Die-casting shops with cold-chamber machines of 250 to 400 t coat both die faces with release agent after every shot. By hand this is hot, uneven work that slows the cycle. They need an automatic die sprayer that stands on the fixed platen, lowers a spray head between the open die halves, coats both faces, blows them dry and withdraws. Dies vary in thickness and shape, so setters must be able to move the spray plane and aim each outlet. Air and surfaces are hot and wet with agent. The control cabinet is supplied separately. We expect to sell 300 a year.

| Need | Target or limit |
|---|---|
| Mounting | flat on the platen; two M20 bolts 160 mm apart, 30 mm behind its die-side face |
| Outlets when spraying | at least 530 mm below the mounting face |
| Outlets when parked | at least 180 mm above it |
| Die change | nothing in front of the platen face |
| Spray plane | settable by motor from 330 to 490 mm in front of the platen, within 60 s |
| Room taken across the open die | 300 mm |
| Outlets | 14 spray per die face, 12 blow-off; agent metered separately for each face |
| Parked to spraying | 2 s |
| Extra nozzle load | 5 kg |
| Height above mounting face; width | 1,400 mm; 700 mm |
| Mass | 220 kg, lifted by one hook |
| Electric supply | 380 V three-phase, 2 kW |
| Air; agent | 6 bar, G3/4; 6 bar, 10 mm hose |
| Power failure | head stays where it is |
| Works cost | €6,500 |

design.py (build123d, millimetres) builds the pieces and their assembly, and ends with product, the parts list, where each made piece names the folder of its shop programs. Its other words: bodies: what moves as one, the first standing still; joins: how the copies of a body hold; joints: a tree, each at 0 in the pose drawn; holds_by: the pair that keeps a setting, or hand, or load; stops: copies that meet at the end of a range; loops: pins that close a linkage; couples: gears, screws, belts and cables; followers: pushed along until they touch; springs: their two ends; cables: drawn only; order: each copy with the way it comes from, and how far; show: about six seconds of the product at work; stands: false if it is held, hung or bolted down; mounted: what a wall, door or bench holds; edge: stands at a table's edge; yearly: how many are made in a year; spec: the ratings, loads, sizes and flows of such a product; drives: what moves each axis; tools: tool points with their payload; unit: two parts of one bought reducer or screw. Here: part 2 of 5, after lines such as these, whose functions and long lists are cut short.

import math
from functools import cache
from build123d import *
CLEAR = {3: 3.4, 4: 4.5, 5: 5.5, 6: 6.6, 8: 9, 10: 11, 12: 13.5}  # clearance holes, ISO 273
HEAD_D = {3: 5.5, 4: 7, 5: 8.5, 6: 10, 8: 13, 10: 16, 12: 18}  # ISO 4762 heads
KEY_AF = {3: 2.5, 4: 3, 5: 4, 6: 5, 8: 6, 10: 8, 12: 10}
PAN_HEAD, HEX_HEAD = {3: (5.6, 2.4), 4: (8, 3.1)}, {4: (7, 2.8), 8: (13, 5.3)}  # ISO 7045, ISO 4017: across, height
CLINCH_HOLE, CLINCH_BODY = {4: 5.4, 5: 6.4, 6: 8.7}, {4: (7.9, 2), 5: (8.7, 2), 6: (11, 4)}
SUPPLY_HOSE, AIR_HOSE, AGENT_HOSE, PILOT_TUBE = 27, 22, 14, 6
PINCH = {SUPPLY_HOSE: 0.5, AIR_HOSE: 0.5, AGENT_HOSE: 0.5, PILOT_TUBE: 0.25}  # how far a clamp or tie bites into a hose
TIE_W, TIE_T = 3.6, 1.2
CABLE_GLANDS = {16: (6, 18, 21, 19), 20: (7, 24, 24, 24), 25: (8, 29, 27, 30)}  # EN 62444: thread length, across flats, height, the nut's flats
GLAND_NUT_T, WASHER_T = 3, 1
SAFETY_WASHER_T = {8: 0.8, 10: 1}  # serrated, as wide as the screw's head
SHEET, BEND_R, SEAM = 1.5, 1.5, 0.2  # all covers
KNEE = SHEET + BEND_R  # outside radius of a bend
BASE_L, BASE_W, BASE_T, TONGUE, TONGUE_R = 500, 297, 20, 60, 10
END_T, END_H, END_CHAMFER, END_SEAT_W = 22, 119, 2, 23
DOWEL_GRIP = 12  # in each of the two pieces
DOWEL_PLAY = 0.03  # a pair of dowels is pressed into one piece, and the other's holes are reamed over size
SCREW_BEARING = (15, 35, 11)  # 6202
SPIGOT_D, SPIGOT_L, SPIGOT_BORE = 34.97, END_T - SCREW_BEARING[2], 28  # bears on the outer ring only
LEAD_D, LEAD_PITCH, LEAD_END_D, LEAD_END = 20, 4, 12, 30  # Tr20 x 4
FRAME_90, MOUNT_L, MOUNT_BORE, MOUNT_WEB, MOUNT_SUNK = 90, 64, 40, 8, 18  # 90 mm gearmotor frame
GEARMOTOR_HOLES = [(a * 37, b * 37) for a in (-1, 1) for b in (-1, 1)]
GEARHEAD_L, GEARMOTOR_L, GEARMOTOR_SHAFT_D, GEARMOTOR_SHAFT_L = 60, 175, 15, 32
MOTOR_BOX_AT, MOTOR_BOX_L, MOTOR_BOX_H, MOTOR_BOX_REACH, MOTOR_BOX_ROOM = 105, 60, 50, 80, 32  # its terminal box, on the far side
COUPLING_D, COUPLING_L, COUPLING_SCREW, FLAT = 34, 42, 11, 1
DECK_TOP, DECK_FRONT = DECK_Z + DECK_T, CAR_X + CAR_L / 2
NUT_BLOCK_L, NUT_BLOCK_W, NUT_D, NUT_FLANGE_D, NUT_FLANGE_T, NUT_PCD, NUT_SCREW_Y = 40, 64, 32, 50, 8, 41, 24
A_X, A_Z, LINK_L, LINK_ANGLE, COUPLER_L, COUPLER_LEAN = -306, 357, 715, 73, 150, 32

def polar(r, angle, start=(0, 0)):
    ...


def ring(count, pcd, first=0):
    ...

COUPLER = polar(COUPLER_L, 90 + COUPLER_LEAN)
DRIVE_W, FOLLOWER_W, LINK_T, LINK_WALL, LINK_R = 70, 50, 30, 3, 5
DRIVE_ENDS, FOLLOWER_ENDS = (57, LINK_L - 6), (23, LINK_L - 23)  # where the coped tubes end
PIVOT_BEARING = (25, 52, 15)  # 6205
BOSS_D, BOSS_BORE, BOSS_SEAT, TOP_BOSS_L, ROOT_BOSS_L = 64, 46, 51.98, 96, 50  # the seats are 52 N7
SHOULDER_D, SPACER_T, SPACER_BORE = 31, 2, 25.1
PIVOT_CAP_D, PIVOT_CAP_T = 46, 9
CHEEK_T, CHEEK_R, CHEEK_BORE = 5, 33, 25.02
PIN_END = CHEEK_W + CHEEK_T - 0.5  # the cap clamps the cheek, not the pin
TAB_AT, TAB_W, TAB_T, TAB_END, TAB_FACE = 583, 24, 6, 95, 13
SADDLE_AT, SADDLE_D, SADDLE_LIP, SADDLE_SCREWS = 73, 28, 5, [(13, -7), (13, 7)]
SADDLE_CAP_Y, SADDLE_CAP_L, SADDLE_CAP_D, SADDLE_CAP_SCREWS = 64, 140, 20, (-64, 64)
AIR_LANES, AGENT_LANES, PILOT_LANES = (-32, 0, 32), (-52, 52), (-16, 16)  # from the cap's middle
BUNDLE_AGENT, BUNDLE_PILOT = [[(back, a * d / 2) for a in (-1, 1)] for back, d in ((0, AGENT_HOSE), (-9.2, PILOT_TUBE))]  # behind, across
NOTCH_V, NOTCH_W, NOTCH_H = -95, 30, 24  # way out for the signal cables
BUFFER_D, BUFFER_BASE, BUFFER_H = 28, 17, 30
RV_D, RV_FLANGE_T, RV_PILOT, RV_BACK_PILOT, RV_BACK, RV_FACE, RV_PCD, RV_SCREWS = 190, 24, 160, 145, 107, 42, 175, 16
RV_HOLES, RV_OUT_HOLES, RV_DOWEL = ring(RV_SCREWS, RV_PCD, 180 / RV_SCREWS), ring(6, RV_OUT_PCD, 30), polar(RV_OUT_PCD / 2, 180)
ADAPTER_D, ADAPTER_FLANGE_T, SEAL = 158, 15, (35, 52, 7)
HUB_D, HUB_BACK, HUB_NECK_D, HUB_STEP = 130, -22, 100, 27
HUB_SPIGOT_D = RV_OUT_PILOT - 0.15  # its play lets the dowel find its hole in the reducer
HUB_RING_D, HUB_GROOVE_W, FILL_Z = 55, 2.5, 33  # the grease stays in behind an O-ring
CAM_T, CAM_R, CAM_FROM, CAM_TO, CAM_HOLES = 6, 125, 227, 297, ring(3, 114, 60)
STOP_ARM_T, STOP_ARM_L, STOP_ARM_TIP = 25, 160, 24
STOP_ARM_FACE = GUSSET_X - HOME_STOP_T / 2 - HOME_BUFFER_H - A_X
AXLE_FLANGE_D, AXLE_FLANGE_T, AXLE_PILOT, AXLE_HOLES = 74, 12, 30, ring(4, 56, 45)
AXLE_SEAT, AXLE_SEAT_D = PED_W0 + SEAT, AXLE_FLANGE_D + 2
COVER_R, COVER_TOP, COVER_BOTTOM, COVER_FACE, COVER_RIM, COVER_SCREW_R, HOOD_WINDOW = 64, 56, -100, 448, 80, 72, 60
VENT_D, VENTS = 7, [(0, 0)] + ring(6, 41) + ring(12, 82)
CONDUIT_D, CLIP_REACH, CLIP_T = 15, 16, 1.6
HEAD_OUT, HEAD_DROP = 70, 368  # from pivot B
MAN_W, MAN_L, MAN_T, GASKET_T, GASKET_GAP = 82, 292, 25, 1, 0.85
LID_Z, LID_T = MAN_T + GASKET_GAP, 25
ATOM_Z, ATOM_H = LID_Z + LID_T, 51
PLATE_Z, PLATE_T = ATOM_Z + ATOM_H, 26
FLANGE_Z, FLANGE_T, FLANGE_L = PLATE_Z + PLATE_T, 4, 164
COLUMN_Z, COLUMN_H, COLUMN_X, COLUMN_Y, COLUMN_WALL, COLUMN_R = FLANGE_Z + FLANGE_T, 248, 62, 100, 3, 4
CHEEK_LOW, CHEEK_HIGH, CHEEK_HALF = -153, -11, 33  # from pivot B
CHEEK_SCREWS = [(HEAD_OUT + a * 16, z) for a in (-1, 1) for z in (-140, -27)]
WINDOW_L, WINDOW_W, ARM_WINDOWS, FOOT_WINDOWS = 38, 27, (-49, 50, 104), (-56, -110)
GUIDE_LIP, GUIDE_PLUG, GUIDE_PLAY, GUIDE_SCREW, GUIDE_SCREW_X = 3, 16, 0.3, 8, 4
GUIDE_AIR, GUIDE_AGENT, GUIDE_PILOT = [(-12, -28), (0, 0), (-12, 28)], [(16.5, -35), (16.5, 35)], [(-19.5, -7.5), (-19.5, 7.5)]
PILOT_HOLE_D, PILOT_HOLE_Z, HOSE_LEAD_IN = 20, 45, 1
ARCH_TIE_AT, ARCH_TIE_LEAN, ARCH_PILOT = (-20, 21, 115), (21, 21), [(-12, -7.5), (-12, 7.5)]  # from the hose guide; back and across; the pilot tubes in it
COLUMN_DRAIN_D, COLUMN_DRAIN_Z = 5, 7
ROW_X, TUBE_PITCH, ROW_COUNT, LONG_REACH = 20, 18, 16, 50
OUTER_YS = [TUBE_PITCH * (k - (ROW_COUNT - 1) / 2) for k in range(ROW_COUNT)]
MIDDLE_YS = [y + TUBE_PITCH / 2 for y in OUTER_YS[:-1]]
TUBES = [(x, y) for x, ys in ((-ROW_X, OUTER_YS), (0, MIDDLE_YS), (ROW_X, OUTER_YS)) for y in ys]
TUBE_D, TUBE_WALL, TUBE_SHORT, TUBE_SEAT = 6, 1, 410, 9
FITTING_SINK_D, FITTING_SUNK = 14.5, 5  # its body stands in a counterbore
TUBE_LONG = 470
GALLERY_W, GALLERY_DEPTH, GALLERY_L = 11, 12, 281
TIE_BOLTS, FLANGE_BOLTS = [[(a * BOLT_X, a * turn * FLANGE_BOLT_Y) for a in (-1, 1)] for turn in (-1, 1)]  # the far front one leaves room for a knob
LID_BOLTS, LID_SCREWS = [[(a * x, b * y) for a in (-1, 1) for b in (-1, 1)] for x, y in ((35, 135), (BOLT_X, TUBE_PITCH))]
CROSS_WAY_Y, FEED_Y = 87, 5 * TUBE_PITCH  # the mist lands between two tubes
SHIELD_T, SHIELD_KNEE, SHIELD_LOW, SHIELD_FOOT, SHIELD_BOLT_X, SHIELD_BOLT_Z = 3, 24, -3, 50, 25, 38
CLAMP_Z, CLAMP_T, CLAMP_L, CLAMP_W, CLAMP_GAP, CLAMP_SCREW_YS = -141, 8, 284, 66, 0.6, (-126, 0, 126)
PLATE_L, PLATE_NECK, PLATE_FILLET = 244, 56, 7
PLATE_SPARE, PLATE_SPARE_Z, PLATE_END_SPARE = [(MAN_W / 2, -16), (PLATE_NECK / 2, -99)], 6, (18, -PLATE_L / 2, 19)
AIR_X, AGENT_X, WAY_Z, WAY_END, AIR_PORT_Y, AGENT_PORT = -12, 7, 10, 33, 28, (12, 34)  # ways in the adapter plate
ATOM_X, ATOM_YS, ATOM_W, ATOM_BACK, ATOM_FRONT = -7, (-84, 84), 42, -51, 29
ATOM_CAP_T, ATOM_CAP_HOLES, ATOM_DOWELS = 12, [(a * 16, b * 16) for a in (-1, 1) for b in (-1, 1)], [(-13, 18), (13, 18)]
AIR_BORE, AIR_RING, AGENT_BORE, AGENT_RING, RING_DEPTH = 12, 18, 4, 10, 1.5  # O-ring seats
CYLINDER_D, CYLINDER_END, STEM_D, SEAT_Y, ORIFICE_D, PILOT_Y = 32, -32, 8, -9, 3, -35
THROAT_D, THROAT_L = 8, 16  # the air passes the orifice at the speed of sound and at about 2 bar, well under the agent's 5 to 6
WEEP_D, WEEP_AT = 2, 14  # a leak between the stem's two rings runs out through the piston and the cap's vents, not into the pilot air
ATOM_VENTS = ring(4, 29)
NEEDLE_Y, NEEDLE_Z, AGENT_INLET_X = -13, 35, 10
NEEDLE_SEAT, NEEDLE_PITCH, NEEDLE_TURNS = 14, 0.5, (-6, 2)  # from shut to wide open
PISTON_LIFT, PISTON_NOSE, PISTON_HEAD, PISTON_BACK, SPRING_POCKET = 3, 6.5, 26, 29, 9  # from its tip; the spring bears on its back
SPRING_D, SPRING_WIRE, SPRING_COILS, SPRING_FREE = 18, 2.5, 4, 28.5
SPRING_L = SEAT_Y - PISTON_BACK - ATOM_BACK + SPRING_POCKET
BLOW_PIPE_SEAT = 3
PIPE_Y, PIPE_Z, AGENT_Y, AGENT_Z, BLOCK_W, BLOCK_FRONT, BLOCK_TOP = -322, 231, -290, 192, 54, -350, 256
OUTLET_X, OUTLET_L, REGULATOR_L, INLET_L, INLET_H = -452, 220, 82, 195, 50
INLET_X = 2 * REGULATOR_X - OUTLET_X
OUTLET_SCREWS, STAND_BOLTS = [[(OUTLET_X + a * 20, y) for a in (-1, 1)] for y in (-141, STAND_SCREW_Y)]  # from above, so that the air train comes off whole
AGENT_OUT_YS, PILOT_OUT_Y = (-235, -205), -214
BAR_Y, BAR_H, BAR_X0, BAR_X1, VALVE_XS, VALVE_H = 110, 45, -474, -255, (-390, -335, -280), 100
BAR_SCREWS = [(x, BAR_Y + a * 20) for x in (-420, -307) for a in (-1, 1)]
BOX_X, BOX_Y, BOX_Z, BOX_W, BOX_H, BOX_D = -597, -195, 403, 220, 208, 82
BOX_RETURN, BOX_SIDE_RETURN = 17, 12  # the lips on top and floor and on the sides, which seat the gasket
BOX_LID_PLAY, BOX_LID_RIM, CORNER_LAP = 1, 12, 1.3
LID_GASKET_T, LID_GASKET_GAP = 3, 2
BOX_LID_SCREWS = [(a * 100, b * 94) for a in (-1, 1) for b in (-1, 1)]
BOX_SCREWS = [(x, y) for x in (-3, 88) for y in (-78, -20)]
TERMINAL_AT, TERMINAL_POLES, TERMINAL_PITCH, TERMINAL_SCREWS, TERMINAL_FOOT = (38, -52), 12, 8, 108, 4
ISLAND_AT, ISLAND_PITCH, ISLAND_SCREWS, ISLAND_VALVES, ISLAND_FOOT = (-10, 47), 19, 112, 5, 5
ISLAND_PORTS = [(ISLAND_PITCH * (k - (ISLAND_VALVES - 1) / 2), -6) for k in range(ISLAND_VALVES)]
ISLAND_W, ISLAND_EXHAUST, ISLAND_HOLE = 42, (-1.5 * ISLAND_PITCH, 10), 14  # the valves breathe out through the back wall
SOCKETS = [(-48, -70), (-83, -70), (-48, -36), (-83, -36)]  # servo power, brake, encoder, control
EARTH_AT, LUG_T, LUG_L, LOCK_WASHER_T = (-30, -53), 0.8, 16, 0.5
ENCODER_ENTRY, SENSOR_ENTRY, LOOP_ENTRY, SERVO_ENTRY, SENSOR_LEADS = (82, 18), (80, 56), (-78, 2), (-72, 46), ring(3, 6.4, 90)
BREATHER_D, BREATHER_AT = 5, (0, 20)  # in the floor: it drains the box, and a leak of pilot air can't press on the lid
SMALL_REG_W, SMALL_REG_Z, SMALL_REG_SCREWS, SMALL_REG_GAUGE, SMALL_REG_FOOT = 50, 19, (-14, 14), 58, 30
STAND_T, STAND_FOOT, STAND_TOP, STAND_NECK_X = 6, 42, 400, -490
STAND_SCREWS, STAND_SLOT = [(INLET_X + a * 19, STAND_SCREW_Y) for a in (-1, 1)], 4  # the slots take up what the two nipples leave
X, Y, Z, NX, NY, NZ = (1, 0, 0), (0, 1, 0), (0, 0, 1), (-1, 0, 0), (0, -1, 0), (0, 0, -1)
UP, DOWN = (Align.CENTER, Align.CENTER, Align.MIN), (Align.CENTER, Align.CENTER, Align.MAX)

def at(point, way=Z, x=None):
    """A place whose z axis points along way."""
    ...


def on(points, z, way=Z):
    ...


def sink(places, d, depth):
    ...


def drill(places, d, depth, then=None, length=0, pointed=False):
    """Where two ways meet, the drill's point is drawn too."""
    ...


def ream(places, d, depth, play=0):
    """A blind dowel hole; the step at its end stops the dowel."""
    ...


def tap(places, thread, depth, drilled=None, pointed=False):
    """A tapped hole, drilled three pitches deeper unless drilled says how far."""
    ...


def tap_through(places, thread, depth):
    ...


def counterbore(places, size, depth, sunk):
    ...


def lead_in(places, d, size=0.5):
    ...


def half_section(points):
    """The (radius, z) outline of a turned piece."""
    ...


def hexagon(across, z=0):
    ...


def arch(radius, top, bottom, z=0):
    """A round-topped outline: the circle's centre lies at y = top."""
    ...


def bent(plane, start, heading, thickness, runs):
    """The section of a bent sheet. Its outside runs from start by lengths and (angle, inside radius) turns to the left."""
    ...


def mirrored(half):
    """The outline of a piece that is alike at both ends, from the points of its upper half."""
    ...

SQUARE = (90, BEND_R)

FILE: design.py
@cache
def make_motor_cover_face():
    with BuildPart() as face:
        with BuildSketch() as outline:
            add(arch(COVER_R, COVER_TOP, COVER_BOTTOM))
            fillet(outline.vertices().sort_by_distance((COVER_R, COVER_BOTTOM, 0))[0], KNEE)
            with Locations(*VENTS):
                Circle(VENT_D / 2, mode=Mode.SUBTRACT)
        extrude(amount=-SHEET)
    return face.part


# ================================================================ links and pivots
HUB_PROFILE = [(0, RV_FACE + 4), (HUB_SPIGOT_D / 2 - 0.5, RV_FACE + 4), (HUB_SPIGOT_D / 2, RV_FACE + 3.5), (HUB_SPIGOT_D / 2, RV_FACE), (HUB_NECK_D / 2 - 1, RV_FACE),
               (HUB_NECK_D / 2, RV_FACE - 1), (HUB_NECK_D / 2, HUB_STEP), (HUB_D / 2, HUB_STEP), (HUB_D / 2, HUB_BACK + 1), (HUB_D / 2 - 1, HUB_BACK), (0, HUB_BACK)]


@cache
def make_drive_hub():
    with BuildPart() as hub:
        revolve(half_section(HUB_PROFILE), Axis.Z)
        counterbore(on(RV_OUT_HOLES, HUB_BACK, NZ), 12, RV_FACE - HUB_BACK, 13)
        ream(on([RV_DOWEL], RV_FACE), 10, DOWEL_GRIP)
        tap(on(CAM_HOLES, HUB_STEP), "M6", 12)
        tap(on([(0, 0)], HUB_BACK, NZ), "G1/8", 10, RV_FACE + 4 - HUB_BACK)  # old grease comes out here
        with BuildSketch(Plane.XY.offset(RV_FACE)):
            Circle((HUB_RING_D + HUB_GROOVE_W) / 2)
            Circle((HUB_RING_D - HUB_GROOVE_W) / 2, mode=Mode.SUBTRACT)
        extrude(amount=-RING_DEPTH, mode=Mode.SUBTRACT)
    return hub.part


@cache
def make_stop_arm():
    """About pivot A, as it hangs when it meets the home buffer.."""
    with BuildPart() as arm:
        with BuildSketch():
            Polygon((-STOP_ARM_FACE, -HUB_NECK_D / 2), (STOP_ARM_FACE - STOP_ARM_TIP, -STOP_ARM_L), (STOP_ARM_FACE, -STOP_ARM_L), (STOP_ARM_FACE, -HUB_NECK_D / 2), align=None)
            Circle(HUB_D / 2, mode=Mode.SUBTRACT)
        extrude(amount=STOP_ARM_T / 2, both=True)
    return arm.part


def link_tube(width, ends, root_d):
    with BuildPart() as tube:
        with BuildSketch(Plane.YZ.offset(ends[0])):
            RectangleRounded(width, LINK_T, LINK_R)
            RectangleRounded(width - 2 * LINK_WALL, LINK_T - 2 * LINK_WALL, LINK_R - LINK_WALL, mode=Mode.SUBTRACT)
        extrude(amount=ends[1] - ends[0])
        sink(on([(0, 0)], LINK_T / 2), root_d, LINK_T)  # coped to the bosses
        sink(on([(LINK_L, 0)], LINK_T / 2), BOSS_D, LINK_T)
        drill(on([(ends[0] + 40, 0)], -LINK_T / 2, NZ), 4, LINK_WALL)  # vent for welding
    return tube.part


@cache
def make_drive_tube():
    return link_tube(DRIVE_W, DRIVE_ENDS, HUB_D)


@cache
def make_follower_tube():
    return link_tube(FOLLOWER_W, FOLLOWER_ENDS, BOSS_D)


def boss_profile(length, stock=0):
    """The outside and the bore of a boss with a seat for a 6205 bearing in each end; stock stays in the seats until it is welded."""
    end, seat, floor = length / 2, BOSS_SEAT / 2 - stock, length / 2 - PIVOT_BEARING[2]
    return mirrored([(BOSS_BORE / 2, floor), (seat, floor), (seat, end - 0.5 - stock), (seat + 0.5 + stock, end), (BOSS_D / 2 - 1, end), (BOSS_D / 2, end - 1)])


@cache
def make_top_boss():
    with BuildPart() as boss:
        revolve(half_section(boss_profile(TOP_BOSS_L)), Axis.Z)
    return boss.part


@cache
def make_root_boss():
    with BuildPart() as boss:
        revolve(half_section(boss_profile(ROOT_BOSS_L)), Axis.Z)
    return boss.part


JOURNAL, PIN_SHOULDER = PIVOT_BEARING[0] / 2, TOP_BOSS_L / 2 - PIVOT_BEARING[2]
PIN_PROFILE = mirrored([(0, PIN_END), (JOURNAL - 0.7, PIN_END), (JOURNAL, PIN_END - 0.7), (JOURNAL, PIN_SHOULDER), (SHOULDER_D / 2, PIN_SHOULDER)])


@cache
def make_pivot_pin():
    with BuildPart() as pin:
        revolve(half_section(PIN_PROFILE), Axis.Z)
        tap([at((0, 0, PIN_END), Z), at((0, 0, -PIN_END), NZ)], "M8", 19)
    return pin.part


def spacer_profile(length):
    return [(SPACER_BORE / 2, length), (SHOULDER_D / 2, length), (SHOULDER_D / 2, 0), (SPACER_BORE / 2, 0)]


ROOT_SPACER_L = ROOT_BOSS_L - 2 * PIVOT_BEARING[2]


@cache
def make_pivot_spacer():  # bears on the inner ring only
    with BuildPart() as spacer:
        revolve(half_section(spacer_profile(SPACER_T)), Axis.Z)
    return spacer.part


@cache
def make_root_spacer():
    with BuildPart() as spacer:
        revolve(half_section(spacer_profile(ROOT_SPACER_L)), Axis.Z)
    return spacer.part


PIVOT_CAP_PROFILE = [(CLEAR[8] / 2, PIVOT_CAP_T), (PIVOT_CAP_D / 2 - 3, PIVOT_CAP_T), (PIVOT_CAP_D / 2, PIVOT_CAP_T - 3), (PIVOT_CAP_D / 2, 0), (CLEAR[8] / 2, 0)]


@cache
def make_pivot_cap():
    with BuildPart() as cap:
        revolve(half_section(PIVOT_CAP_PROFILE), Axis.Z)
    return cap.part


AXLE_END = -ROOT_BOSS_L / 2 - SPACER_T + 0.5
AXLE_PROFILE = [(0, AXLE_SEAT + 10), (AXLE_PILOT / 2 - 0.71, AXLE_SEAT + 10), (AXLE_PILOT / 2 - 0.01, AXLE_SEAT + 9.3), (AXLE_PILOT / 2 - 0.01, AXLE_SEAT), (AXLE_FLANGE_D / 2, AXLE_SEAT),
                (AXLE_FLANGE_D / 2, AXLE_SEAT - AXLE_FLANGE_T), (SHOULDER_D / 2, AXLE_SEAT - AXLE_FLANGE_T), (SHOULDER_D / 2, ROOT_BOSS_L / 2), (JOURNAL, ROOT_BOSS_L / 2),
                (JOURNAL, AXLE_END + 0.7), (JOURNAL - 0.7, AXLE_END), (0, AXLE_END)]


@cache
def make_stub_axle():
    with BuildPart() as axle:
        revolve(half_section(AXLE_PROFILE), Axis.Z)
        tap([at((0, 0, AXLE_END), NZ)], "M8", 19)
        tap_through(on(AXLE_HOLES, AXLE_SEAT), "M8", AXLE_FLANGE_T)
    return axle.part


@cache
def make_cam():
    first, last = CAM_FROM - LINK_ANGLE, CAM_TO - LINK_ANGLE
    with BuildPart() as cam:
        with BuildSketch():
            with BuildLine():
                Polyline(polar(CAM_R, last), (0, 0), polar(CAM_R, first))
                CenterArc((0, 0), CAM_R, first, last - first)
            make_face()
            Circle(HUB_D / 2 + 2)
            Circle(HUB_NECK_D / 2 + 0.2, mode=Mode.SUBTRACT)
        extrude(amount=CAM_T)
        drill(on(CAM_HOLES, CAM_T), CLEAR[6], CAM_T)
    return cam.part


@cache
def make_hose_tab():
    with BuildPart() as tab:
        with BuildSketch():
            with Locations((0, FOLLOWER_W / 2)):
                Rectangle(TAB_W, TAB_END - FOLLOWER_W / 2, align=(Align.CENTER, Align.MIN))
        extrude(amount=-TAB_T)
        drill(on([(along, SADDLE_AT + back) for back, along in SADDLE_SCREWS], 0), CLEAR[5], TAB_T)
    return tab.part


LANE_X = SADDLE_CAP_Y + TAB_FACE
GROOVES = [([(LANE_X + x, 0) for x in lanes], d - 2 * PINCH[d]) for lanes, d in ((AIR_LANES, AIR_HOSE), (AGENT_LANES, AGENT_HOSE), (PILOT_LANES, PILOT_TUBE))]


def hose_grooves():  # they squeeze their lines when the cap closes on the saddle
    for points, d in GROOVES:
        drill(on(points, TAB_W / 2), d, TAB_W)
    for points, d in GROOVES[:2]:
        lead_in(on(points, TAB_W / 2) + on(points, -TAB_W / 2, NZ), d, HOSE_LEAD_IN)


@cache
def make_hose_saddle():
    """x runs across the arm from the tab's face, y away from the link."""
    with BuildPart() as saddle:
        with BuildSketch():
            with Locations((-SADDLE_LIP, 0)):
                Rectangle(SADDLE_LIP + LANE_X + SADDLE_CAP_L / 2, SADDLE_D, align=Align.MIN)
            with Locations((TAB_T / 2 + 0.1, 0)):
                SlotOverall(2 * (TAB_END - SADDLE_AT + TAB_T / 2), TAB_T + 0.2, rotation=90, mode=Mode.SUBTRACT)
        extrude(amount=TAB_W / 2, both=True)
        hose_grooves()
        drill([at((-SADDLE_LIP, back, along), NX) for back, along in SADDLE_SCREWS], CLEAR[5], SADDLE_LIP)
        drill([at((LANE_X + x, SADDLE_D, 0), Y) for x in SADDLE_CAP_SCREWS], CLEAR[5], SADDLE_D)
        tap([at((TAB_T + 0.2, back, along), NX) for back, along in SADDLE_SCREWS], "M5", 16)
    return saddle.part


@cache
def make_saddle_cap():
    """In the saddle's frame.."""
    with BuildPart() as cap:
        with Locations((LANE_X, 0, 0)):
            Box(SADDLE_CAP_L, SADDLE_CAP_D, TAB_W, align=(Align.CENTER, Align.MAX, Align.CENTER))
        hose_grooves()
        tap([at((LANE_X + x, 0, 0), Y) for x in SADDLE_CAP_SCREWS], "M5", 13)
    return cap.part


# ================================================================ head
@cache
def make_cheek():
    """About pivot B."""
    lean, way = math.radians(COUPLER_LEAN), 90 + COUPLER_LEAN
    rear, front = HEAD_OUT - CHEEK_HALF, HEAD_OUT + CHEEK_HALF
    knee = (rear, -(CHEEK_R + rear * math.cos(lean)) / math.sin(lean))
    throat = ((CHEEK_R - CHEEK_HIGH * math.sin(lean)) / math.cos(lean), CHEEK_HIGH)
    corners = [knee, (rear, CHEEK_LOW), (front, CHEEK_LOW), (front, CHEEK_HIGH), throat]
    with BuildPart() as cheek:
        with BuildSketch() as outline:
            with BuildLine():
                Polyline(polar(CHEEK_R, way + 90, COUPLER), *corners, polar(CHEEK_R, way - 90, COUPLER))
                CenterArc(COUPLER, CHEEK_R, way - 90, 180)
            make_face()
            fillet(outline.vertices().filter_by_position(Axis.Y, CHEEK_LOW - 1, 0), 5)
            with Locations(*[polar(along, way) for along in ARM_WINDOWS]):
                SlotOverall(WINDOW_L, WINDOW_W, rotation=way, mode=Mode.SUBTRACT)
            with Locations(*[(HEAD_OUT, z) for z in FOOT_WINDOWS]):
                SlotOverall(WINDOW_L, WINDOW_W, rotation=90, mode=Mode.SUBTRACT)
        extrude(amount=CHEEK_T)
        sink(on([(0, 0), COUPLER], CHEEK_T), CHEEK_BORE, CHEEK_T)
        drill(on(CHEEK_SCREWS, CHEEK_T), CLEAR[6], CHEEK_T)
    return cheek.part


def guide_screws(z, inset=0):
    return [at((x * (COLUMN_X / 2 - inset) + abs(y) * GUIDE_SCREW_X, y * (COLUMN_Y / 2 - inset), z), (x, y, 0)) for x, y in ((1, 0), (-1, 0), (0, 1), (0, -1))]


def cheek_holes(reach):
    return [at((x - HEAD_OUT, a * reach, z + HEAD_DROP - COLUMN_Z), (0, a, 0)) for a in (-1, 1) for x, z in CHEEK_SCREWS]


@cache
def make_column():
    with BuildPart() as column:
        with BuildSketch():
            RectangleRounded(COLUMN_X, COLUMN_Y, COLUMN_R)
            RectangleRounded(COLUMN_X - 2 * COLUMN_WALL, COLUMN_Y - 2 * COLUMN_WALL, COLUMN_R - COLUMN_WALL, mode=Mode.SUBTRACT)
        extrude(amount=COLUMN_H)
        drill(cheek_holes(COLUMN_Y / 2), CLINCH_HOLE[6], COLUMN_WALL)
        drill(guide_screws(COLUMN_H - GUIDE_SCREW), CLEAR[4], COLUMN_WALL)
        drill([at((-COLUMN_X / 2, 0, PILOT_HOLE_Z), NX)], PILOT_HOLE_D, COLUMN_WALL)  # the pilot tubes leave here
        drill([at((0, -COLUMN_Y / 2, COLUMN_DRAIN_Z), NY)], COLUMN_DRAIN_D, COLUMN_WALL)
    return column.part


@cache
def make_column_flange():
    with BuildPart() as flange:
        with BuildSketch():
            RectangleRounded(MAN_W, FLANGE_L, 5)
            RectangleRounded(COLUMN_X - 2 * COLUMN_WALL, COLUMN_Y - 2 * COLUMN_WALL, COLUMN_R - COLUMN_WALL, mode=Mode.SUBTRACT)
            with Locations(*TIE_BOLTS, *FLANGE_BOLTS):
                Circle(CLEAR[8] / 2, mode=Mode.SUBTRACT)
        extrude(amount=FLANGE_T)
    return flange.part


@cache
def make_hose_guide():
    inset = COLUMN_WALL + GUIDE_PLAY
    with BuildPart() as guide:
        with BuildSketch():
            RectangleRounded(COLUMN_X, COLUMN_Y, COLUMN_R)
        extrude(amount=GUIDE_LIP)
        with BuildSketch():
            RectangleRounded(COLUMN_X - 2 * inset, COLUMN_Y - 2 * inset, 2)
        extrude(amount=-GUIDE_PLUG)
        for points, d in ((GUIDE_AIR, AIR_HOSE + 1), (GUIDE_AGENT, AGENT_HOSE + 1), (GUIDE_PILOT, PILOT_TUBE + 1)):
            drill(on(points, GUIDE_LIP), d, GUIDE_LIP + GUIDE_PLUG)
        for points, d in ((GUIDE_AIR, AIR_HOSE + 1), (GUIDE_AGENT, AGENT_HOSE + 1)):
            lead_in(on(points, GUIDE_LIP), d, HOSE_LEAD_IN)
        tap(guide_screws(-GUIDE_SCREW, inset), "M4", 10)
    return guide.part


AIR_PORTS = [(AIR_X, -AIR_PORT_Y), (0, 0), (AIR_X, AIR_PORT_Y)]  # fixed die, blow, moving die
AGENT_PORTS = [(AGENT_PORT[0], a * AGENT_PORT[1]) for a in (-1, 1)]
ATOMIZERS = [(ATOM_X, y) for y in ATOM_YS]
AGENT_INLETS = [(ATOM_X + AGENT_INLET_X, y + NEEDLE_Y) for y in ATOM_YS]
PLATE_PLUGS = [at((x, a * PLATE_L / 2, WAY_Z), (0, a, 0)) for a in (-1, 1) for x in (AIR_X, AGENT_X)]


@cache
def make_adapter_plate():
    with BuildPart() as plate:
        with BuildSketch() as outline:
            RectangleRounded(MAN_W, FLANGE_L, 4)
            RectangleRounded(PLATE_NECK, PLATE_L, 2)
            fillet([v for v in outline.vertices() if abs(abs(v.X) - PLATE_NECK / 2) + abs(abs(v.Y) - FLANGE_L / 2) < 0.01], PLATE_FILLET)
        extrude(amount=PLATE_T)
        drill(on(TIE_BOLTS, PLATE_T), CLEAR[8], PLATE_T)
        tap_through(on(FLANGE_BOLTS, PLATE_T), "M8", PLATE_T)
        tap(PLATE_PLUGS, "G1/4", 12, PLATE_L / 2 - WAY_END, pointed=True)
        tap(on(AIR_PORTS[::2], PLATE_T), "G1/2", 16, 22)
        tap(on(AIR_PORTS[1:2], PLATE_T), "G1/2", 16, 19)
        tap(on(AGENT_PORTS, PLATE_T), "G1/8", 9, PLATE_T - WAY_Z, pointed=True)
        drill(on([(0, 0)], 0, NZ), AIR_RING, BLOW_PIPE_SEAT + RING_DEPTH)
        drill(on([(0, 0)] + ATOMIZERS, 0, NZ), AIR_BORE, WAY_Z + 2, pointed=True)
        drill(on(AGENT_INLETS, 0, NZ), AGENT_BORE, WAY_Z)
        tap([at((x, y, PLATE_SPARE_Z), X) for x, y in PLATE_SPARE] + [at(PLATE_END_SPARE, NY)], "M5", 7)
    return plate.part


ATOM_AXIS = at((0, ATOM_BACK, ATOM_W / 2), NY, X)  # on the cap's seat
NEEDLE_PORT = at((ATOM_W / 2, NEEDLE_Y, NEEDLE_Z), X)
PILOT_PORT = at((-ATOM_W / 2, PILOT_Y, ATOM_W / 2), NX, Z)


@cache
def make_atomizer_body():
    """About the foot of its air bore. The ways inside are."""
    with BuildPart() as body:
        with Locations((0, ATOM_BACK, 0)):
            Box(ATOM_W, ATOM_FRONT - ATOM_BACK, ATOM_H, align=(Align.CENTER, Align.MIN, Align.MIN))
        chamfer(body.edges().filter_by(Axis.X).group_by(Axis.Z)[-1].sort_by(Axis.Y)[0], ATOM_H - ATOM_W)
        drill(on([(0, 0)], ATOM_H), THROAT_D, ATOM_H)
        drill(on([(0, 0)], ATOM_H), AIR_BORE, ATOM_H - (ATOM_W + THROAT_L) / 2, pointed=True)
        drill(on([(0, 0)], 0, NZ), AIR_BORE, (ATOM_W - THROAT_L) / 2, pointed=True)
        drill(on([(0, 0)], ATOM_H) + on([(0, 0)], 0, NZ), AIR_RING, RING_DEPTH)
        # agent: inlet, needle seat, drop to the piston's tip, orifice into the throat
        drill(on([(AGENT_INLET_X, NEEDLE_Y)], ATOM_H), AGENT_RING, RING_DEPTH)
        drill(on([(AGENT_INLET_X, NEEDLE_Y)], ATOM_H), AGENT_BORE, ATOM_H - NEEDLE_Z)
        tap([NEEDLE_PORT], "M8", 8, NEEDLE_SEAT)
        drill([NEEDLE_PORT], ORIFICE_D, ATOM_W / 2)
        tap(on([(0, NEEDLE_Y)], ATOM_H), "M5", 8, ATOM_H - ATOM_W / 2)
        drill([ATOM_AXIS], CYLINDER_D, CYLINDER_END - ATOM_BACK)
        lead_in([ATOM_AXIS], CYLINDER_D, 1)
        ream([ATOM_AXIS], STEM_D, SEAT_Y - ATOM_BACK - 1.5)
        lead_in([at((0, CYLINDER_END, ATOM_W / 2), NY)], STEM_D)
        drill([at((0, SEAT_Y, ATOM_W / 2), NY)], ORIFICE_D, -SEAT_Y)
        tap_through([PILOT_PORT], "M5", (ATOM_W - CYLINDER_D) / 2 + 1)
        tap([ATOM_AXIS * p for p in on(ATOM_CAP_HOLES, 0)], "M4", 11)
        ream(on(ATOM_DOWELS, 0, NZ), 4, DOWEL_GRIP / 2 + 0.5, DOWEL_PLAY)
    return body.part


@cache
def make_atomizer_cap():
    with BuildPart() as cap:
        with BuildSketch() as outline:
            Rectangle(ATOM_W, ATOM_W)
            chamfer(outline.vertices(), 1)
        extrude(amount=ATOM_CAP_T)
        counterbore(on(ATOM_CAP_HOLES, ATOM_CAP_T), 4, ATOM_CAP_T, 4.5)
        drill(on([(0, 0)], 0, NZ), SPRING_D + 1, SPRING_POCKET)
        drill(on(ATOM_VENTS, ATOM_CAP_T), 2, ATOM_CAP_T)  # they vent the room behind the piston
    return cap.part


STEM_R, PISTON_R = STEM_D / 2 - 0.06, CYLINDER_D / 2 - 0.15  # room for the acetal to grow at 80 C
STEM_GROOVES, PISTON_GROOVE = [(2.75, 8.5, 10.5), (2.75, 17, 19)], (14.25, 31.5, 34.15)  # radius, from, to
PISTON_END, PISTON_POCKET_R = SEAT_Y - ATOM_BACK - PISTON_LIFT, (SPRING_D + 1) / 2
PISTON_OUTSIDE = [(0, 0), (2.55, 0), (2.75, 0.2), (2.75, PISTON_NOSE), (STEM_R - 0.5, PISTON_NOSE), (STEM_R, PISTON_NOSE + 0.5), (STEM_R, PISTON_HEAD), (PISTON_R - 0.5, PISTON_HEAD),
                  (PISTON_R, PISTON_HEAD + 0.5), (PISTON_R, PISTON_END), (PISTON_POCKET_R, PISTON_END), (PISTON_POCKET_R, PISTON_BACK), (0, PISTON_BACK)]


@cache
def make_piston():  # its flat tip is the soft seat that shuts the orifice
    with BuildPart() as piston:
        revolve(half_section(PISTON_OUTSIDE), Axis.Z)
        for r, z0, z1 in (*STEM_GROOVES, PISTON_GROOVE):
            revolve(half_section([(r, z0), (r + 3, z0), (r + 3, z1), (r, z1)]), Axis.Z, mode=Mode.SUBTRACT)
        drill(on([(0, 0)], PISTON_BACK), WEEP_D, PISTON_BACK - WEEP_AT + WEEP_D, pointed=True)
        drill([at((STEM_R, 0, WEEP_AT), X)], WEEP_D - 0.5, 2 * STEM_R)
    return piston.part


def plain_tube(outside, bore, length):
    with BuildPart() as tube:
        with BuildSketch():
            Circle(outside / 2)
            Circle(bore / 2, mode=Mode.SUBTRACT)
        extrude(amount=length)
    return tube.part


@cache
def make_piston_spring():
    return plain_tube(SPRING_D, SPRING_D - 2 * SPRING_WIRE, SPRING_L)


BLOW_PIPE_L = ATOM_H + 2 * BLOW_PIPE_SEAT
BLOW_PIPE_PROFILE = mirrored([(AIR_BORE / 2, BLOW_PIPE_L / 2), (AIR_RING / 2 - 0.4, BLOW_PIPE_L / 2), (AIR_RING / 2 - 0.1, BLOW_PIPE_L / 2 - 0.3)])


@cache
def make_blow_pipe():
    with BuildPart() as pipe:
        revolve(half_section(BLOW_PIPE_PROFILE), Axis.Z)
    return pipe.part


DOWEL_HOLES = [(ATOM_X + x, middle + y) for middle in ATOM_YS for x, y in ATOM_DOWELS]
LID_PLUGS = [at((-MAN_W / 2, a * CROSS_WAY_Y, LID_T / 2), NX) for a in (-1, 1)]
SHIELD_BOLTS = [at((x * SHIELD_BOLT_X, a * MAN_L / 2, SHIELD_BOLT_Z - LID_Z), (0, a, 0)) for a in (-1, 1) for x in (-1, 1)]

@cache
def make_manifold_lid():
    with BuildPart() as lid:
        Box(MAN_W, MAN_L, LID_T, align=UP)
        tap_through(on(TIE_BOLTS, LID_T), "M8", LID_T)
        drill(on(LID_BOLTS, LID_T), CLEAR[6], LID_T)
        tap(on(LID_SCREWS, 0, NZ), "M6", 14)
        tap(SHIELD_BOLTS, "M8", 15)
        ream(on(DOWEL_HOLES, LID_T), 4, DOWEL_GRIP / 2)
        # each atomizer feeds one outer row through a cross way, the blow pipe feeds the middle row
        drill(on(ATOMIZERS, LID_T), AIR_BORE, LID_T / 2, pointed=True)
        for plug, row, y in zip(LID_PLUGS, (-ROW_X, ROW_X), (-FEED_Y, FEED_Y)):
            tap([plug], "G1/4", 12, MAN_W / 2 + max(row, ATOM_X) + 3, pointed=True)
            drill(on([(row, y)], 0, NZ), GALLERY_W, LID_T / 2, pointed=True)
        drill(on([(0, 0)], LID_T), AIR_RING, BLOW_PIPE_SEAT + RING_DEPTH)
        drill(on([(0, 0)], LID_T), GALLERY_W, LID_T)
    return lid.part


def galleries(z):
    with BuildSketch(Plane.XY.offset(z)) as slots:
        with GridLocations(ROW_X, 1, 3, 1):
            SlotOverall(GALLERY_L, GALLERY_W, rotation=90)
    return slots.sketch


@cache
def make_manifold_gasket():
    with BuildPart() as gasket:
        Box(MAN_W, MAN_L, GASKET_T)
        extrude(galleries(0), GASKET_T, both=True, mode=Mode.SUBTRACT)
        drill(on(LID_BOLTS + LID_SCREWS, GASKET_T), CLEAR[6], 2 * GASKET_T)
    return gasket.part


@cache
def make_manifold():
    with BuildPart() as manifold:
        Box(MAN_W, MAN_L, MAN_T, align=UP)
        extrude(galleries(MAN_T), -GALLERY_DEPTH, mode=Mode.SUBTRACT)
        drill(on(TUBES, 0, NZ), FITTING_SINK_D, FITTING_SUNK)
        tap_through(on(TUBES, FITTING_SUNK, NZ), "M10x1", MAN_T - GALLERY_DEPTH - FITTING_SUNK)
        tap(on(LID_BOLTS, MAN_T), "M6", 17)
        counterbore(on(LID_SCREWS, 0, NZ), 6, MAN_T, 7)
    return manifold.part


@cache
def make_manifold_shield():
    with BuildPart() as shield:
        with BuildSketch():
            Polygon((-MAN_W / 2, ATOM_Z), (-MAN_W / 2, SHIELD_KNEE), (-SHIELD_FOOT / 2, SHIELD_LOW), (SHIELD_FOOT / 2, SHIELD_LOW), (MAN_W / 2, SHIELD_KNEE), (MAN_W / 2, ATOM_Z), align=None)
            with Locations((-SHIELD_BOLT_X, SHIELD_BOLT_Z), (SHIELD_BOLT_X, SHIELD_BOLT_Z)):
                Circle(CLEAR[8] / 2, mode=Mode.SUBTRACT)
        extrude(amount=SHIELD_T)
    return shield.part


@cache
def make_short_tube():
    return plain_tube(TUBE_D, TUBE_D - 2 * TUBE_WALL, TUBE_SHORT)


@cache
def make_long_tube():
    return plain_tube(TUBE_D, TUBE_D - 2 * TUBE_WALL, TUBE_LONG)


@cache
def make_clamp_bar():
    half = ROW_X - CLAMP_GAP / 2
    with BuildPart() as bar:
        with BuildSketch():
            Rectangle(2 * half, CLAMP_L)
        extrude(amount=CLAMP_T)
        drill(on([(a * ROW_X, y) for a in (-1, 1) for y in OUTER_YS], CLAMP_T), TUBE_D, CLAMP_T)
        drill(on([(0, y) for y in MIDDLE_YS], CLAMP_T), TUBE_D + 0.2, CLAMP_T)
        tap([at((a * half, y, CLAMP_T / 2), (a, 0, 0)) for a in (-1, 1) for y in CLAMP_SCREW_YS], "M4", 9)
    return bar.part


@cache
def make_clamp_strip():
    """About the row of tubes that it squeezes."""
    width = CLAMP_W / 2 - ROW_X
    with BuildPart() as strip:
        with BuildSketch():
            with Locations((CLAMP_GAP / 2, 0)):
                Rectangle(width - CLAMP_GAP / 2, CLAMP_L, align=(Align.MIN, Align.CENTER))
        extrude(amount=CLAMP_T)
        drill(on([(0, y) for y in OUTER_YS], CLAMP_T), TUBE_D, CLAMP_T)
        drill([at((width, y, CLAMP_T / 2), X) for y in CLAMP_SCREW_YS], CLEAR[4], width)
    return strip.part


# ================================================================ valve blocks and valve box
def block_holes(points, x, z, way=Z):
    return on([(u - x, v - PIPE_Y) for u, v in points], z - PIPE_Z, way)


@cache
def make_inlet_block():
    """About the air's way through it."""
    front = BLOCK_FRONT - PIPE_Y
    with BuildPart() as block:
        with Locations((0, front, 0)):
            Box(BLOCK_W, INLET_L, INLET_H, align=(Align.CENTER, Align.MIN, Align.CENTER))
        tap([at((a * BLOCK_W / 2, 0, 0), (a, 0, 0)) for a in (-1, 1)], "G3/4", 16, BLOCK_W / 2)
        tap([at((0, front + INLET_L, 0), Y)], "G3/4", 15, front + INLET_L)
        tap([at((-BLOCK_W / 2, PILOT_OUT_Y - PIPE_Y, 0), NX)], "G1/4", 10, BLOCK_W / 2)  # pilot air
        tap(block_holes(STAND_SCREWS, INLET_X, BLOCK_TOP), "M6", 16)
    return block.part


@cache
def make_outlet_block():
    """About the air's way into it; the agent runs in the lower gallery."""
    front, low = BLOCK_FRONT - PIPE_Y, AGENT_Z - PIPE_Z
    back = front + OUTLET_L
    with BuildPart() as block:
        with Locations((0, front, DECK_TOP - PIPE_Z)):
            Box(BLOCK_W, OUTLET_L, BLOCK_TOP - DECK_TOP, align=(Align.CENTER, Align.MIN, Align.MIN))
        tap([at((-BLOCK_W / 2, 0, 0), NX)], "G3/4", 16, BLOCK_W / 2 + 6, pointed=True)
        tap([at((0, back, 0), Y)], "G3/4", 18, back - 6, pointed=True)
        tap([at((0, front, low), NY)], "G1/8", 11, AGENT_Y - BLOCK_FRONT)  # for the gauge
        tap([at((0, back, low), Y)], "G1/2", 13, back - AGENT_Y + PIPE_Y, pointed=True)
        tap([at((-BLOCK_W / 2, AGENT_Y - PIPE_Y, low), NX)], "G3/8", 12, BLOCK_W / 2, pointed=True)
        tap([at((-BLOCK_W / 2, y - PIPE_Y, low), NX) for y in AGENT_OUT_YS], "G1/4", 10, BLOCK_W / 2)
        for z, way in ((BLOCK_TOP, Z), (DECK_TOP, NZ)):
            drill(block_holes(OUTLET_SCREWS + STAND_BOLTS, OUTLET_X, z, way), CLEAR[6], (BLOCK_TOP - DECK_TOP) / 2)
    return block.part


@cache
def make_valve_bar():
    with BuildPart() as bar:
        Box(BAR_X1 - BAR_X0, BLOCK_W, BAR_H, align=(Align.MIN, Align.CENTER, Align.CENTER))
        tap([at((0, 0, 0), NX)], "G3/4", 15, VALVE_XS[-1] - BAR_X0 - 6, pointed=True)
        tap([at((OUTLET_X - BAR_X0 + 6, -BLOCK_W / 2, 0), NY)], "G3/4", 17, BLOCK_W / 2)
        tap(on([(x - BAR_X0, 0) for x in VALVE_XS], BAR_H / 2), "G3/4", 14, BAR_H / 2 + 3, pointed=True)
        drill(on([(x - BAR_X0, y - BAR_Y) for x, y in BAR_SCREWS], BAR_H / 2), CLEAR[6], BAR_H)
    return bar.part


TERMINAL_HOLES = [(TERMINAL_AT[0] + a * TERMINAL_SCREWS / 2, TERMINAL_AT[1]) for a in (-1, 1)]
ISLAND_HOLES = [(ISLAND_AT[0] + a * ISLAND_SCREWS / 2, ISLAND_AT[1]) for a in (-1, 1)]


@cache
def make_box_stand():
    """About the middle of the valve box's back.."""
    foot, knee = BLOCK_TOP - BOX_Z, 2 * STAND_T
    left, right = INLET_X - BLOCK_W / 2 - STAND_SLOT - BOX_X, OUTLET_X + BLOCK_W / 2 + STAND_SLOT - BOX_X
    with BuildPart() as stand:
        extrude(bent(Plane(origin=(left, 0, 0), x_dir=Z, z_dir=NX), (-STAND_FOOT, foot), 0, STAND_T, [STAND_FOOT - knee, (90, STAND_T), STAND_TOP - BLOCK_TOP - knee]), right - left, dir=X)
        with BuildSketch():
            Polygon((right, foot + 25), (right, 0), (STAND_NECK_X - BOX_X, 0), (STAND_NECK_X - BOX_X, foot + 60), align=None)
        extrude(amount=-STAND_T, mode=Mode.SUBTRACT)
        drill([at((x - BOX_X, foot, BOX_Y - y), NY) for x, y in STAND_BOLTS], CLEAR[6], STAND_T)
        with BuildSketch(Plane.XZ.offset(-foot)):
            with Locations(*[(x - BOX_X, BOX_Y - y) for x, y in STAND_SCREWS]):
                SlotCenterToCenter(STAND_SLOT, CLEAR[6])
        extrude(amount=-STAND_T, mode=Mode.SUBTRACT)
        tap_through(on(BOX_SCREWS, 0), "M6", STAND_T)
        tap_through(on(TERMINAL_HOLES, 0), "M3", STAND_T)
    return stand.part


def tray_wall(reach, width, depth, turn, lip=0):
    """One wall of a folded tray, reach from its middle, with a return lip if it has one; it widens above its bend to close the corners."""
    runs = [depth - 2 * KNEE, SQUARE, lip - KNEE] if lip else [depth - KNEE]
    with BuildPart() as wall:
        extrude(bent(Plane.XZ, (reach - KNEE, 0), 0, SHEET, [SQUARE]), width / 2 - KNEE, both=True)
        extrude(bent(Plane.XZ, (reach, KNEE), 90, SHEET, runs), width / 2 - KNEE + CORNER_LAP, both=True)
    return Rot(0, 0, turn) * wall.part


def tray(width, height, depth, lip=0):
    with BuildPart() as folded:
        Box(width - 2 * KNEE, height - 2 * KNEE, SHEET, align=UP)
        add([tray_wall(width / 2, height, depth, turn) for turn in (0, 180)] + [tray_wall(height / 2, width, depth, turn, lip) for turn in (90, 270)])
    return folded.part


ENTRIES = [(at((BOX_W / 2, *SERVO_ENTRY), X), 25)] + [(at((*point, 0), NZ, X), d) for point, d in ((LOOP_ENTRY, 25), (SENSOR_ENTRY, 20), (ENCODER_ENTRY, 16))]
ISLAND_WAYS = ISLAND_PORTS + [ISLAND_EXHAUST]
SMALL_REG_AT = at((-BOX_W / 2, ISLAND_AT[1], SMALL_REG_Z), NX, Y)


@cache
def make_valve_box():  # its corners are welded shut; sockets and pilot regulator are bedded in sealant
    with BuildPart() as box:
        add(tray(BOX_W, BOX_H, BOX_D, BOX_RETURN))
        drill(on(BOX_LID_SCREWS, BOX_D), CLINCH_HOLE[4], SHEET)
        for points, d in ((BOX_SCREWS, CLEAR[6]), (TERMINAL_HOLES, CLEAR[3]), (ISLAND_HOLES + [EARTH_AT], CLINCH_HOLE[4]), (SOCKETS, 20.3),
                          ([(ISLAND_AT[0] + x, ISLAND_AT[1] + y) for x, y in ISLAND_WAYS], ISLAND_HOLE)):
            drill(on(points, SHEET), d, SHEET)
        for place, d in ENTRIES:
            drill([place], d + 0.3, SHEET)
        drill([at((BREATHER_AT[0], -BOX_H / 2, BREATHER_AT[1]), NY)], BREATHER_D, SHEET)
        drill([SMALL_REG_AT], ISLAND_HOLE, SHEET)
        drill([SMALL_REG_AT * Pos(x, 0) for x in SMALL_REG_SCREWS], CLEAR[4], SHEET)
    return box.part


@cache
def make_box_side_lip():
    """It runs from the top's lip to the floor's, and is welded in and dressed flush: folded, it would shut the brake's punch out.."""
    with BuildPart() as lip:
        with BuildSketch():
            Rectangle(BOX_SIDE_RETURN - SHEET, BOX_H - 2 * (BOX_RETURN + SEAM), align=(Align.MAX, Align.CENTER))
        extrude(amount=-SHEET)
    return lip.part


@cache
def make_valve_box_lid():
    grow = 2 * (SHEET + BOX_LID_PLAY)
    with BuildPart() as lid:
        add(tray(BOX_W + grow, BOX_H + grow, BOX_LID_RIM))
        drill(on(BOX_LID_SCREWS, SHEET), CLEAR[4], SHEET)
    return lid.part


@cache
def make_lid_gasket():  # closed-cell EPDM with an adhesive back, stuck into the lid; its whole width lies on the flat of the four lips
    with BuildPart() as gasket:
        with BuildSketch():
            RectangleRounded(BOX_W, BOX_H - 2 * KNEE, 2)
            RectangleRounded(BOX_W - 2 * BOX_SIDE_RETURN, BOX_H - 2 * BOX_RETURN, 1, mode=Mode.SUBTRACT)
            with Locations(*BOX_LID_SCREWS):
                Circle(CLEAR[4] / 2, mode=Mode.SUBTRACT)
        extrude(amount=LID_GASKET_T / 2, both=True)
    return gasket.part


@cache
def make_island_gasket():
    with BuildPart() as gasket:
        with BuildSketch():
            Rectangle(ISLAND_SCREWS + 10, ISLAND_W)
            with Locations(*ISLAND_WAYS):
                Circle(ISLAND_HOLE / 2, mode=Mode.SUBTRACT)
            with GridLocations(ISLAND_SCREWS, 1, 2, 1):
                Circle(CLEAR[4] / 2, mode=Mode.SUBTRACT)
        extrude(amount=GASKET_T / 2, both=True)
    return gasket.part


# ================================================================ bought: fasteners, bearings and seals
def shank(d, length):
    """The outline of a thread that hangs from z = 0."""
    return [(0, -length), (d / 2 - 0.6, -length), (d / 2, 0.6 - length), (d / 2, 0)]


def boss(places, d, length):
    with Locations(*places):
        Cylinder(d / 2, length, align=UP)


ORIGIN = [Location()]


@cache
def make_cap_screw(size, length):
    head = HEAD_D[size] / 2
    with BuildPart() as screw:
        revolve(half_section(shank(size, length) + [(head, 0), (head, 0.9 * size), (head - 0.1 * size, size), (0, size)]), Axis.Z)
        extrude(hexagon(KEY_AF[size], size), -0.55 * size, mode=Mode.SUBTRACT)
    return screw.part


@cache
def make_pan_screw(size, length):
    with BuildPart() as screw:
        head, height = PAN_HEAD[size]
        revolve(half_section(shank(size, length) + [(head / 2, 0), (head / 2, 0.45 * height), (0.3 * head, height), (0, height)]), Axis.Z)
        with Locations(Pos(0, 0, height), Pos(0, 0, height) * Rot(0, 0, 90)):
            Box(0.5 * head, 0.2 * size, 0.6 * height, align=DOWN, mode=Mode.SUBTRACT)
    return screw.part


@cache
def make_hex_bolt(size, length):
    across, height = HEX_HEAD[size]
    with BuildPart() as bolt:
        extrude(hexagon(across), height)
        revolve(half_section([(0, 0), (across, 0), (across, 0.2 * height), (across / 2, height), (0, height)]), Axis.Z, mode=Mode.INTERSECT)
        revolve(half_section(shank(size, length) + [(0, 0)]), Axis.Z)
    return bolt.part


@cache
def make_set_screw(size, length):
    with BuildPart() as screw:
        revolve(half_section(shank(size, length) + [(0, 0)]), Axis.Z)
        extrude(hexagon(size / 2), -0.4 * length, mode=Mode.SUBTRACT)
    return screw.part


@cache
def make_dowel(d, length):
    with BuildPart() as dowel:
        Cylinder(d / 2, length, align=UP)
        chamfer(dowel.edges().filter_by(GeomType.CIRCLE), d / 10)
    return dowel.part


@cache
def make_thin_nut(d, across, height):
    with BuildPart() as nut:
        extrude(hexagon(across), height)
        drill(on([(0, 0)], height), d, height)
    return nut.part


@cache
def make_washer():  # ISO 7089 M5, captive on its screw
    return plain_tube(10, 5.3, WASHER_T)


@cache
def make_safety_washer(size):  # as pressed flat, captive on its screw
    return plain_tube(HEAD_D[size], size + 0.4, SAFETY_WASHER_T[size])


@cache
def make_clinch_nut(size):
    with BuildPart() as nut:
        body, height = CLINCH_BODY[size]
        Cylinder(body / 2, height, align=UP)
        Cylinder(CLINCH_HOLE[size] / 2, 0.9, align=DOWN)
        drill(on([(0, 0)], height), size, height + 1)
    return nut.part


@cache
def make_inner_ring(bearing):
    bore, outside, width = bearing
    return plain_tube(round(bore + 0.32 * (outside - bore), 1), bore, width)


@cache
def make_outer_ring(bearing):
    bore, outside, width = bearing
    return plain_tube(outside, round(bore + 0.32 * (outside - bore), 1) + 0.6, width)


@cache
def make_o_ring(bore, cord):
    with BuildPart() as o_ring:
        Torus((bore + cord) / 2, cord / 2)
    return o_ring.part


@cache
def make_shaft_seal():
    r, outside, width = SEAL[0] / 2, SEAL[1] / 2, SEAL[2]
    with BuildPart() as seal:
        revolve(half_section([(r + 1.5, 0), (outside - 0.6, 0), (outside, 0.7), (outside, width), (outside - 2.2, width), (outside - 2.2, 2), (r + 2.5, 2), (r + 2.5, width - 0.5),
                              (r + 1.6, width - 0.5), (r, 5), (r + 1.5, 2)]), Axis.Z)
    return seal.part


@cache
def make_eye_bolt():  # M10 in the sizes of DIN 580, grade 8: the robot hangs 12 degrees askew on it
    with BuildPart() as bolt:
        revolve(half_section(shank(10, 17) + [(12.5, 0), (12.5, 3.6), (2.8, 8), (0, 8)]), Axis.Z)
        with Locations(at((0, 0, 22.5), Y)):
            Torus(17.5, 5)
    return bolt.part


@cache
def make_buffer(d, height, stud):
    with BuildPart() as buffer:
        revolve(half_section(shank(stud, 10) + [(d / 2, 0), (d / 2, height - 2), (d / 2 - 2, height), (0, height)]), Axis.Z)
    return buffer.part


@cache
def make_buffer_pad():
    with BuildPart() as pad:
        Cylinder(BUFFER_D / 2 + 1, BUFFER_H - BUFFER_BASE, align=UP)
        fillet(pad.edges().group_by(Axis.Z)[-1], 4)
    return pad.part


@cache
def make_p_clip():
    """The conduit runs along y above x = 0."""
    r, band, width = CONDUIT_D / 2, CLIP_T / 2, 15
    with BuildPart() as clip:
        boss([at((0, -width / 2, r + band), Y)], 2 * (r + band), width)
        with BuildSketch():
            with Locations((CLIP_REACH, 0)):
                Circle(width / 2)
            Rectangle(CLIP_REACH, width, align=(Align.MIN, Align.CENTER))
        extrude(amount=CLIP_T)
        drill([at((0, width / 2, r + band), Y)], CONDUIT_D, width)
        drill(on([(CLIP_REACH, 0)], CLIP_T), 8.4, CLIP_T)
    return clip.part


@cache
def make_grommet(hole, panel):
    r, face, lip = hole / 2, panel / 2, 0.6 * hole
    with BuildPart() as grommet:
        revolve(half_section(mirrored([(r - 3, face + 2), (lip - 1, face + 2), (lip, face + 1), (lip, face), (r, face)])), Axis.Z)
    return grommet.part


@cache
def make_cable_gland(d, lead, holes=((0, 0),)):  # as tightened on its leads
    length, across, height, _ = CABLE_GLANDS[d]
    with BuildPart() as gland:
        revolve(half_section(shank(d, length) + [(0.43 * across, 0), (0.43 * across, height - 3), (0.35 * across, height), (0, height)]), Axis.Z)
        extrude(hexagon(across), 0.24 * height)
        extrude(hexagon(across, 0.4 * height), 0.35 * height)
        drill(on(holes, height), lead, height + length)
    return gland.part


@cache
def make_edge_trim():  # round the hood's notch
    height = NOTCH_H - 0.5
    with BuildPart() as trim:
        with BuildSketch(Plane.XY.offset(SHEET / 2), Plane.XY.offset(-SHEET / 2 - 1)):
            Rectangle(NOTCH_W + 6, height + 3, align=(Align.CENTER, Align.MIN))
        extrude(amount=1)
        Box(NOTCH_W, height, SHEET, align=(Align.CENTER, Align.MIN, Align.CENTER))
        Box(NOTCH_W - 2, height - 1, 3 * SHEET, align=(Align.CENTER, Align.MIN, Align.CENTER), mode=Mode.SUBTRACT)
    return trim.part


def tie_round(*lines):
    """A cable tie, pulled tight round lines of (middles, diameter); its lock lies toward +x."""
    with BuildPart() as tie:
        with BuildSketch() as inside:
            for middles, d in lines:
                with Locations(*middles):
                    Circle(d / 2 - PINCH[d])
            make_hull()
        extrude(offset(inside.sketch, TIE_T, mode=Mode.PRIVATE), TIE_W / 2, both=True)
        with Locations((inside.sketch.bounding_box().max.X, 0, 0)):
            Box(5, 6, 6, align=(Align.MIN, Align.CENTER, Align.CENTER))
        extrude(inside.sketch, TIE_W, both=True, mode=Mode.SUBTRACT)
    return tie.part


@cache
def make_hose_tie():
    return tie_round((BUNDLE_AGENT, AGENT_HOSE), (BUNDLE_PILOT, PILOT_TUBE))


@cache
def make_cable_tie():  # holds the pilot tubes to the middle air hose above the column
    return tie_round(([(0, 0)], AIR_HOSE), (ARCH_PILOT, PILOT_TUBE))


@cache
def make_hose_clamp(hose):  # DIN 3017, as tightened
    r, band = hose / 2 - PINCH[hose], 9
    with BuildPart() as clamp:
        Cylinder(r + 0.7, band)
        boss([at((r + 4.5, -8, 0), Y)], band, 16)
        extrude(at((r + 4.5, -8, 0), NY) * hexagon(7), 6)
        Cylinder(r, 2 * band, mode=Mode.SUBTRACT)
    return clamp.part


@cache
def make_ear_clamp():  # as pinched shut; its ear lies toward +x
    r, band = AIR_HOSE / 2 - PINCH[AIR_HOSE], 7
    with BuildPart() as clamp:
        Cylinder(r + 0.6, band)
        Box(r + 3.5, 7, band, align=(Align.MIN, Align.CENTER, Align.CENTER))
        Cylinder(r, 2 * band, mode=Mode.SUBTRACT)
    return clamp.part


# ================================================================ bought: drives
@cache
def make_lead_screw():  # from the front end plate's outer face
    journal, r, end = SCREW_BEARING[0] / 2, LEAD_D / 2, BASE_L + LEAD_END
    with BuildPart() as screw:
        revolve(half_section([(0, -SPIGOT_L + 1), (journal - 0.5, -SPIGOT_L + 1), (journal, -SPIGOT_L + 0.5), (journal, -END_T), (r, -END_T), (r, END_T - BASE_L), (journal, END_T - BASE_L),
                              (journal, SPIGOT_L - BASE_L - 2), (LEAD_END_D / 2, SPIGOT_L - BASE_L - 3), (LEAD_END_D / 2, 0.5 - end), (LEAD_END_D / 2 - 0.5, -end), (0, -end)]), Axis.Z)
        with Locations((0, LEAD_END_D / 2 - FLAT, -end)):
            Box(LEAD_END_D, 2 * FLAT, 20, align=(Align.CENTER, Align.MIN, Align.MIN), mode=Mode.SUBTRACT)
    return screw.part


@cache
def make_lead_nut():
    with BuildPart() as nut:
        Cylinder(NUT_FLANGE_D / 2, NUT_FLANGE_T, align=UP)
        Cylinder(NUT_D / 2 - 0.01, NUT_BLOCK_L - 4, align=DOWN)
        drill(on([(0, 0)], NUT_FLANGE_T), LEAD_D + 0.2, 2 * NUT_BLOCK_L)
        drill(on(ring(4, NUT_PCD, 45), NUT_FLANGE_T), CLEAR[5], NUT_FLANGE_T)
    return nut.part


@cache
def make_coupling():
    r, end = COUPLING_D / 2, COUPLING_L / 2
    with BuildPart() as coupling:
        revolve(half_section(mirrored([(0, end), (r - 0.5, end), (r, end - 0.5), (r, 5), (r - 1, 5)])), Axis.Z)
        drill([at((0, 0, end), Z)], LEAD_END_D + 0.02, end - 0.5)
        drill([at((0, 0, -end), NZ)], GEARMOTOR_SHAFT_D + 0.02, end - 0.5)
        tap_through([at((0, r, a * COUPLING_SCREW), Y) for a in (-1, 1)], "M5", r)
    return coupling.part


GEARMOTOR_D, MOTOR_ENTRY = FRAME_90 - 2, at((-MOTOR_BOX_REACH, 0, MOTOR_BOX_AT), NX, Z)


@cache
def make_gearmotor():
    with BuildPart() as motor:
        with BuildSketch():
            RectangleRounded(FRAME_90 - 0.4, FRAME_90 - 0.4, 6)
        extrude(amount=GEARHEAD_L)
        Cylinder(GEARMOTOR_D / 2, GEARMOTOR_L, align=UP)
        fillet(motor.edges().group_by(Axis.Z)[-1], 8)
        Cylinder(MOUNT_BORE / 2 - 0.02, 4, align=DOWN)
        with Locations(MOTOR_ENTRY):
            Box(MOTOR_BOX_L, MOTOR_BOX_H, MOTOR_BOX_REACH, align=DOWN)
        drill([MOTOR_ENTRY], 20, MOTOR_BOX_ROOM)
        drill([at((0, 0, -4), NZ)], GEARMOTOR_SHAFT_D + 0.1, 34)
        drill(on(GEARMOTOR_HOLES, GEARHEAD_L), CLEAR[8], GEARHEAD_L)
    return motor.part


@cache
def make_gearmotor_shaft():
    with BuildPart() as shaft:
        revolve(half_section(shank(GEARMOTOR_SHAFT_D, GEARMOTOR_SHAFT_L) + [(GEARMOTOR_SHAFT_D / 2, 29.9), (0, 29.9)]), Axis.Z)
        with Locations((0, GEARMOTOR_SHAFT_D / 2 - FLAT, -GEARMOTOR_SHAFT_L)):
            Box(GEARMOTOR_SHAFT_D, 2 * FLAT, 20, align=(Align.CENTER, Align.MIN, Align.MIN), mode=Mode.SUBTRACT)
    return shaft.part
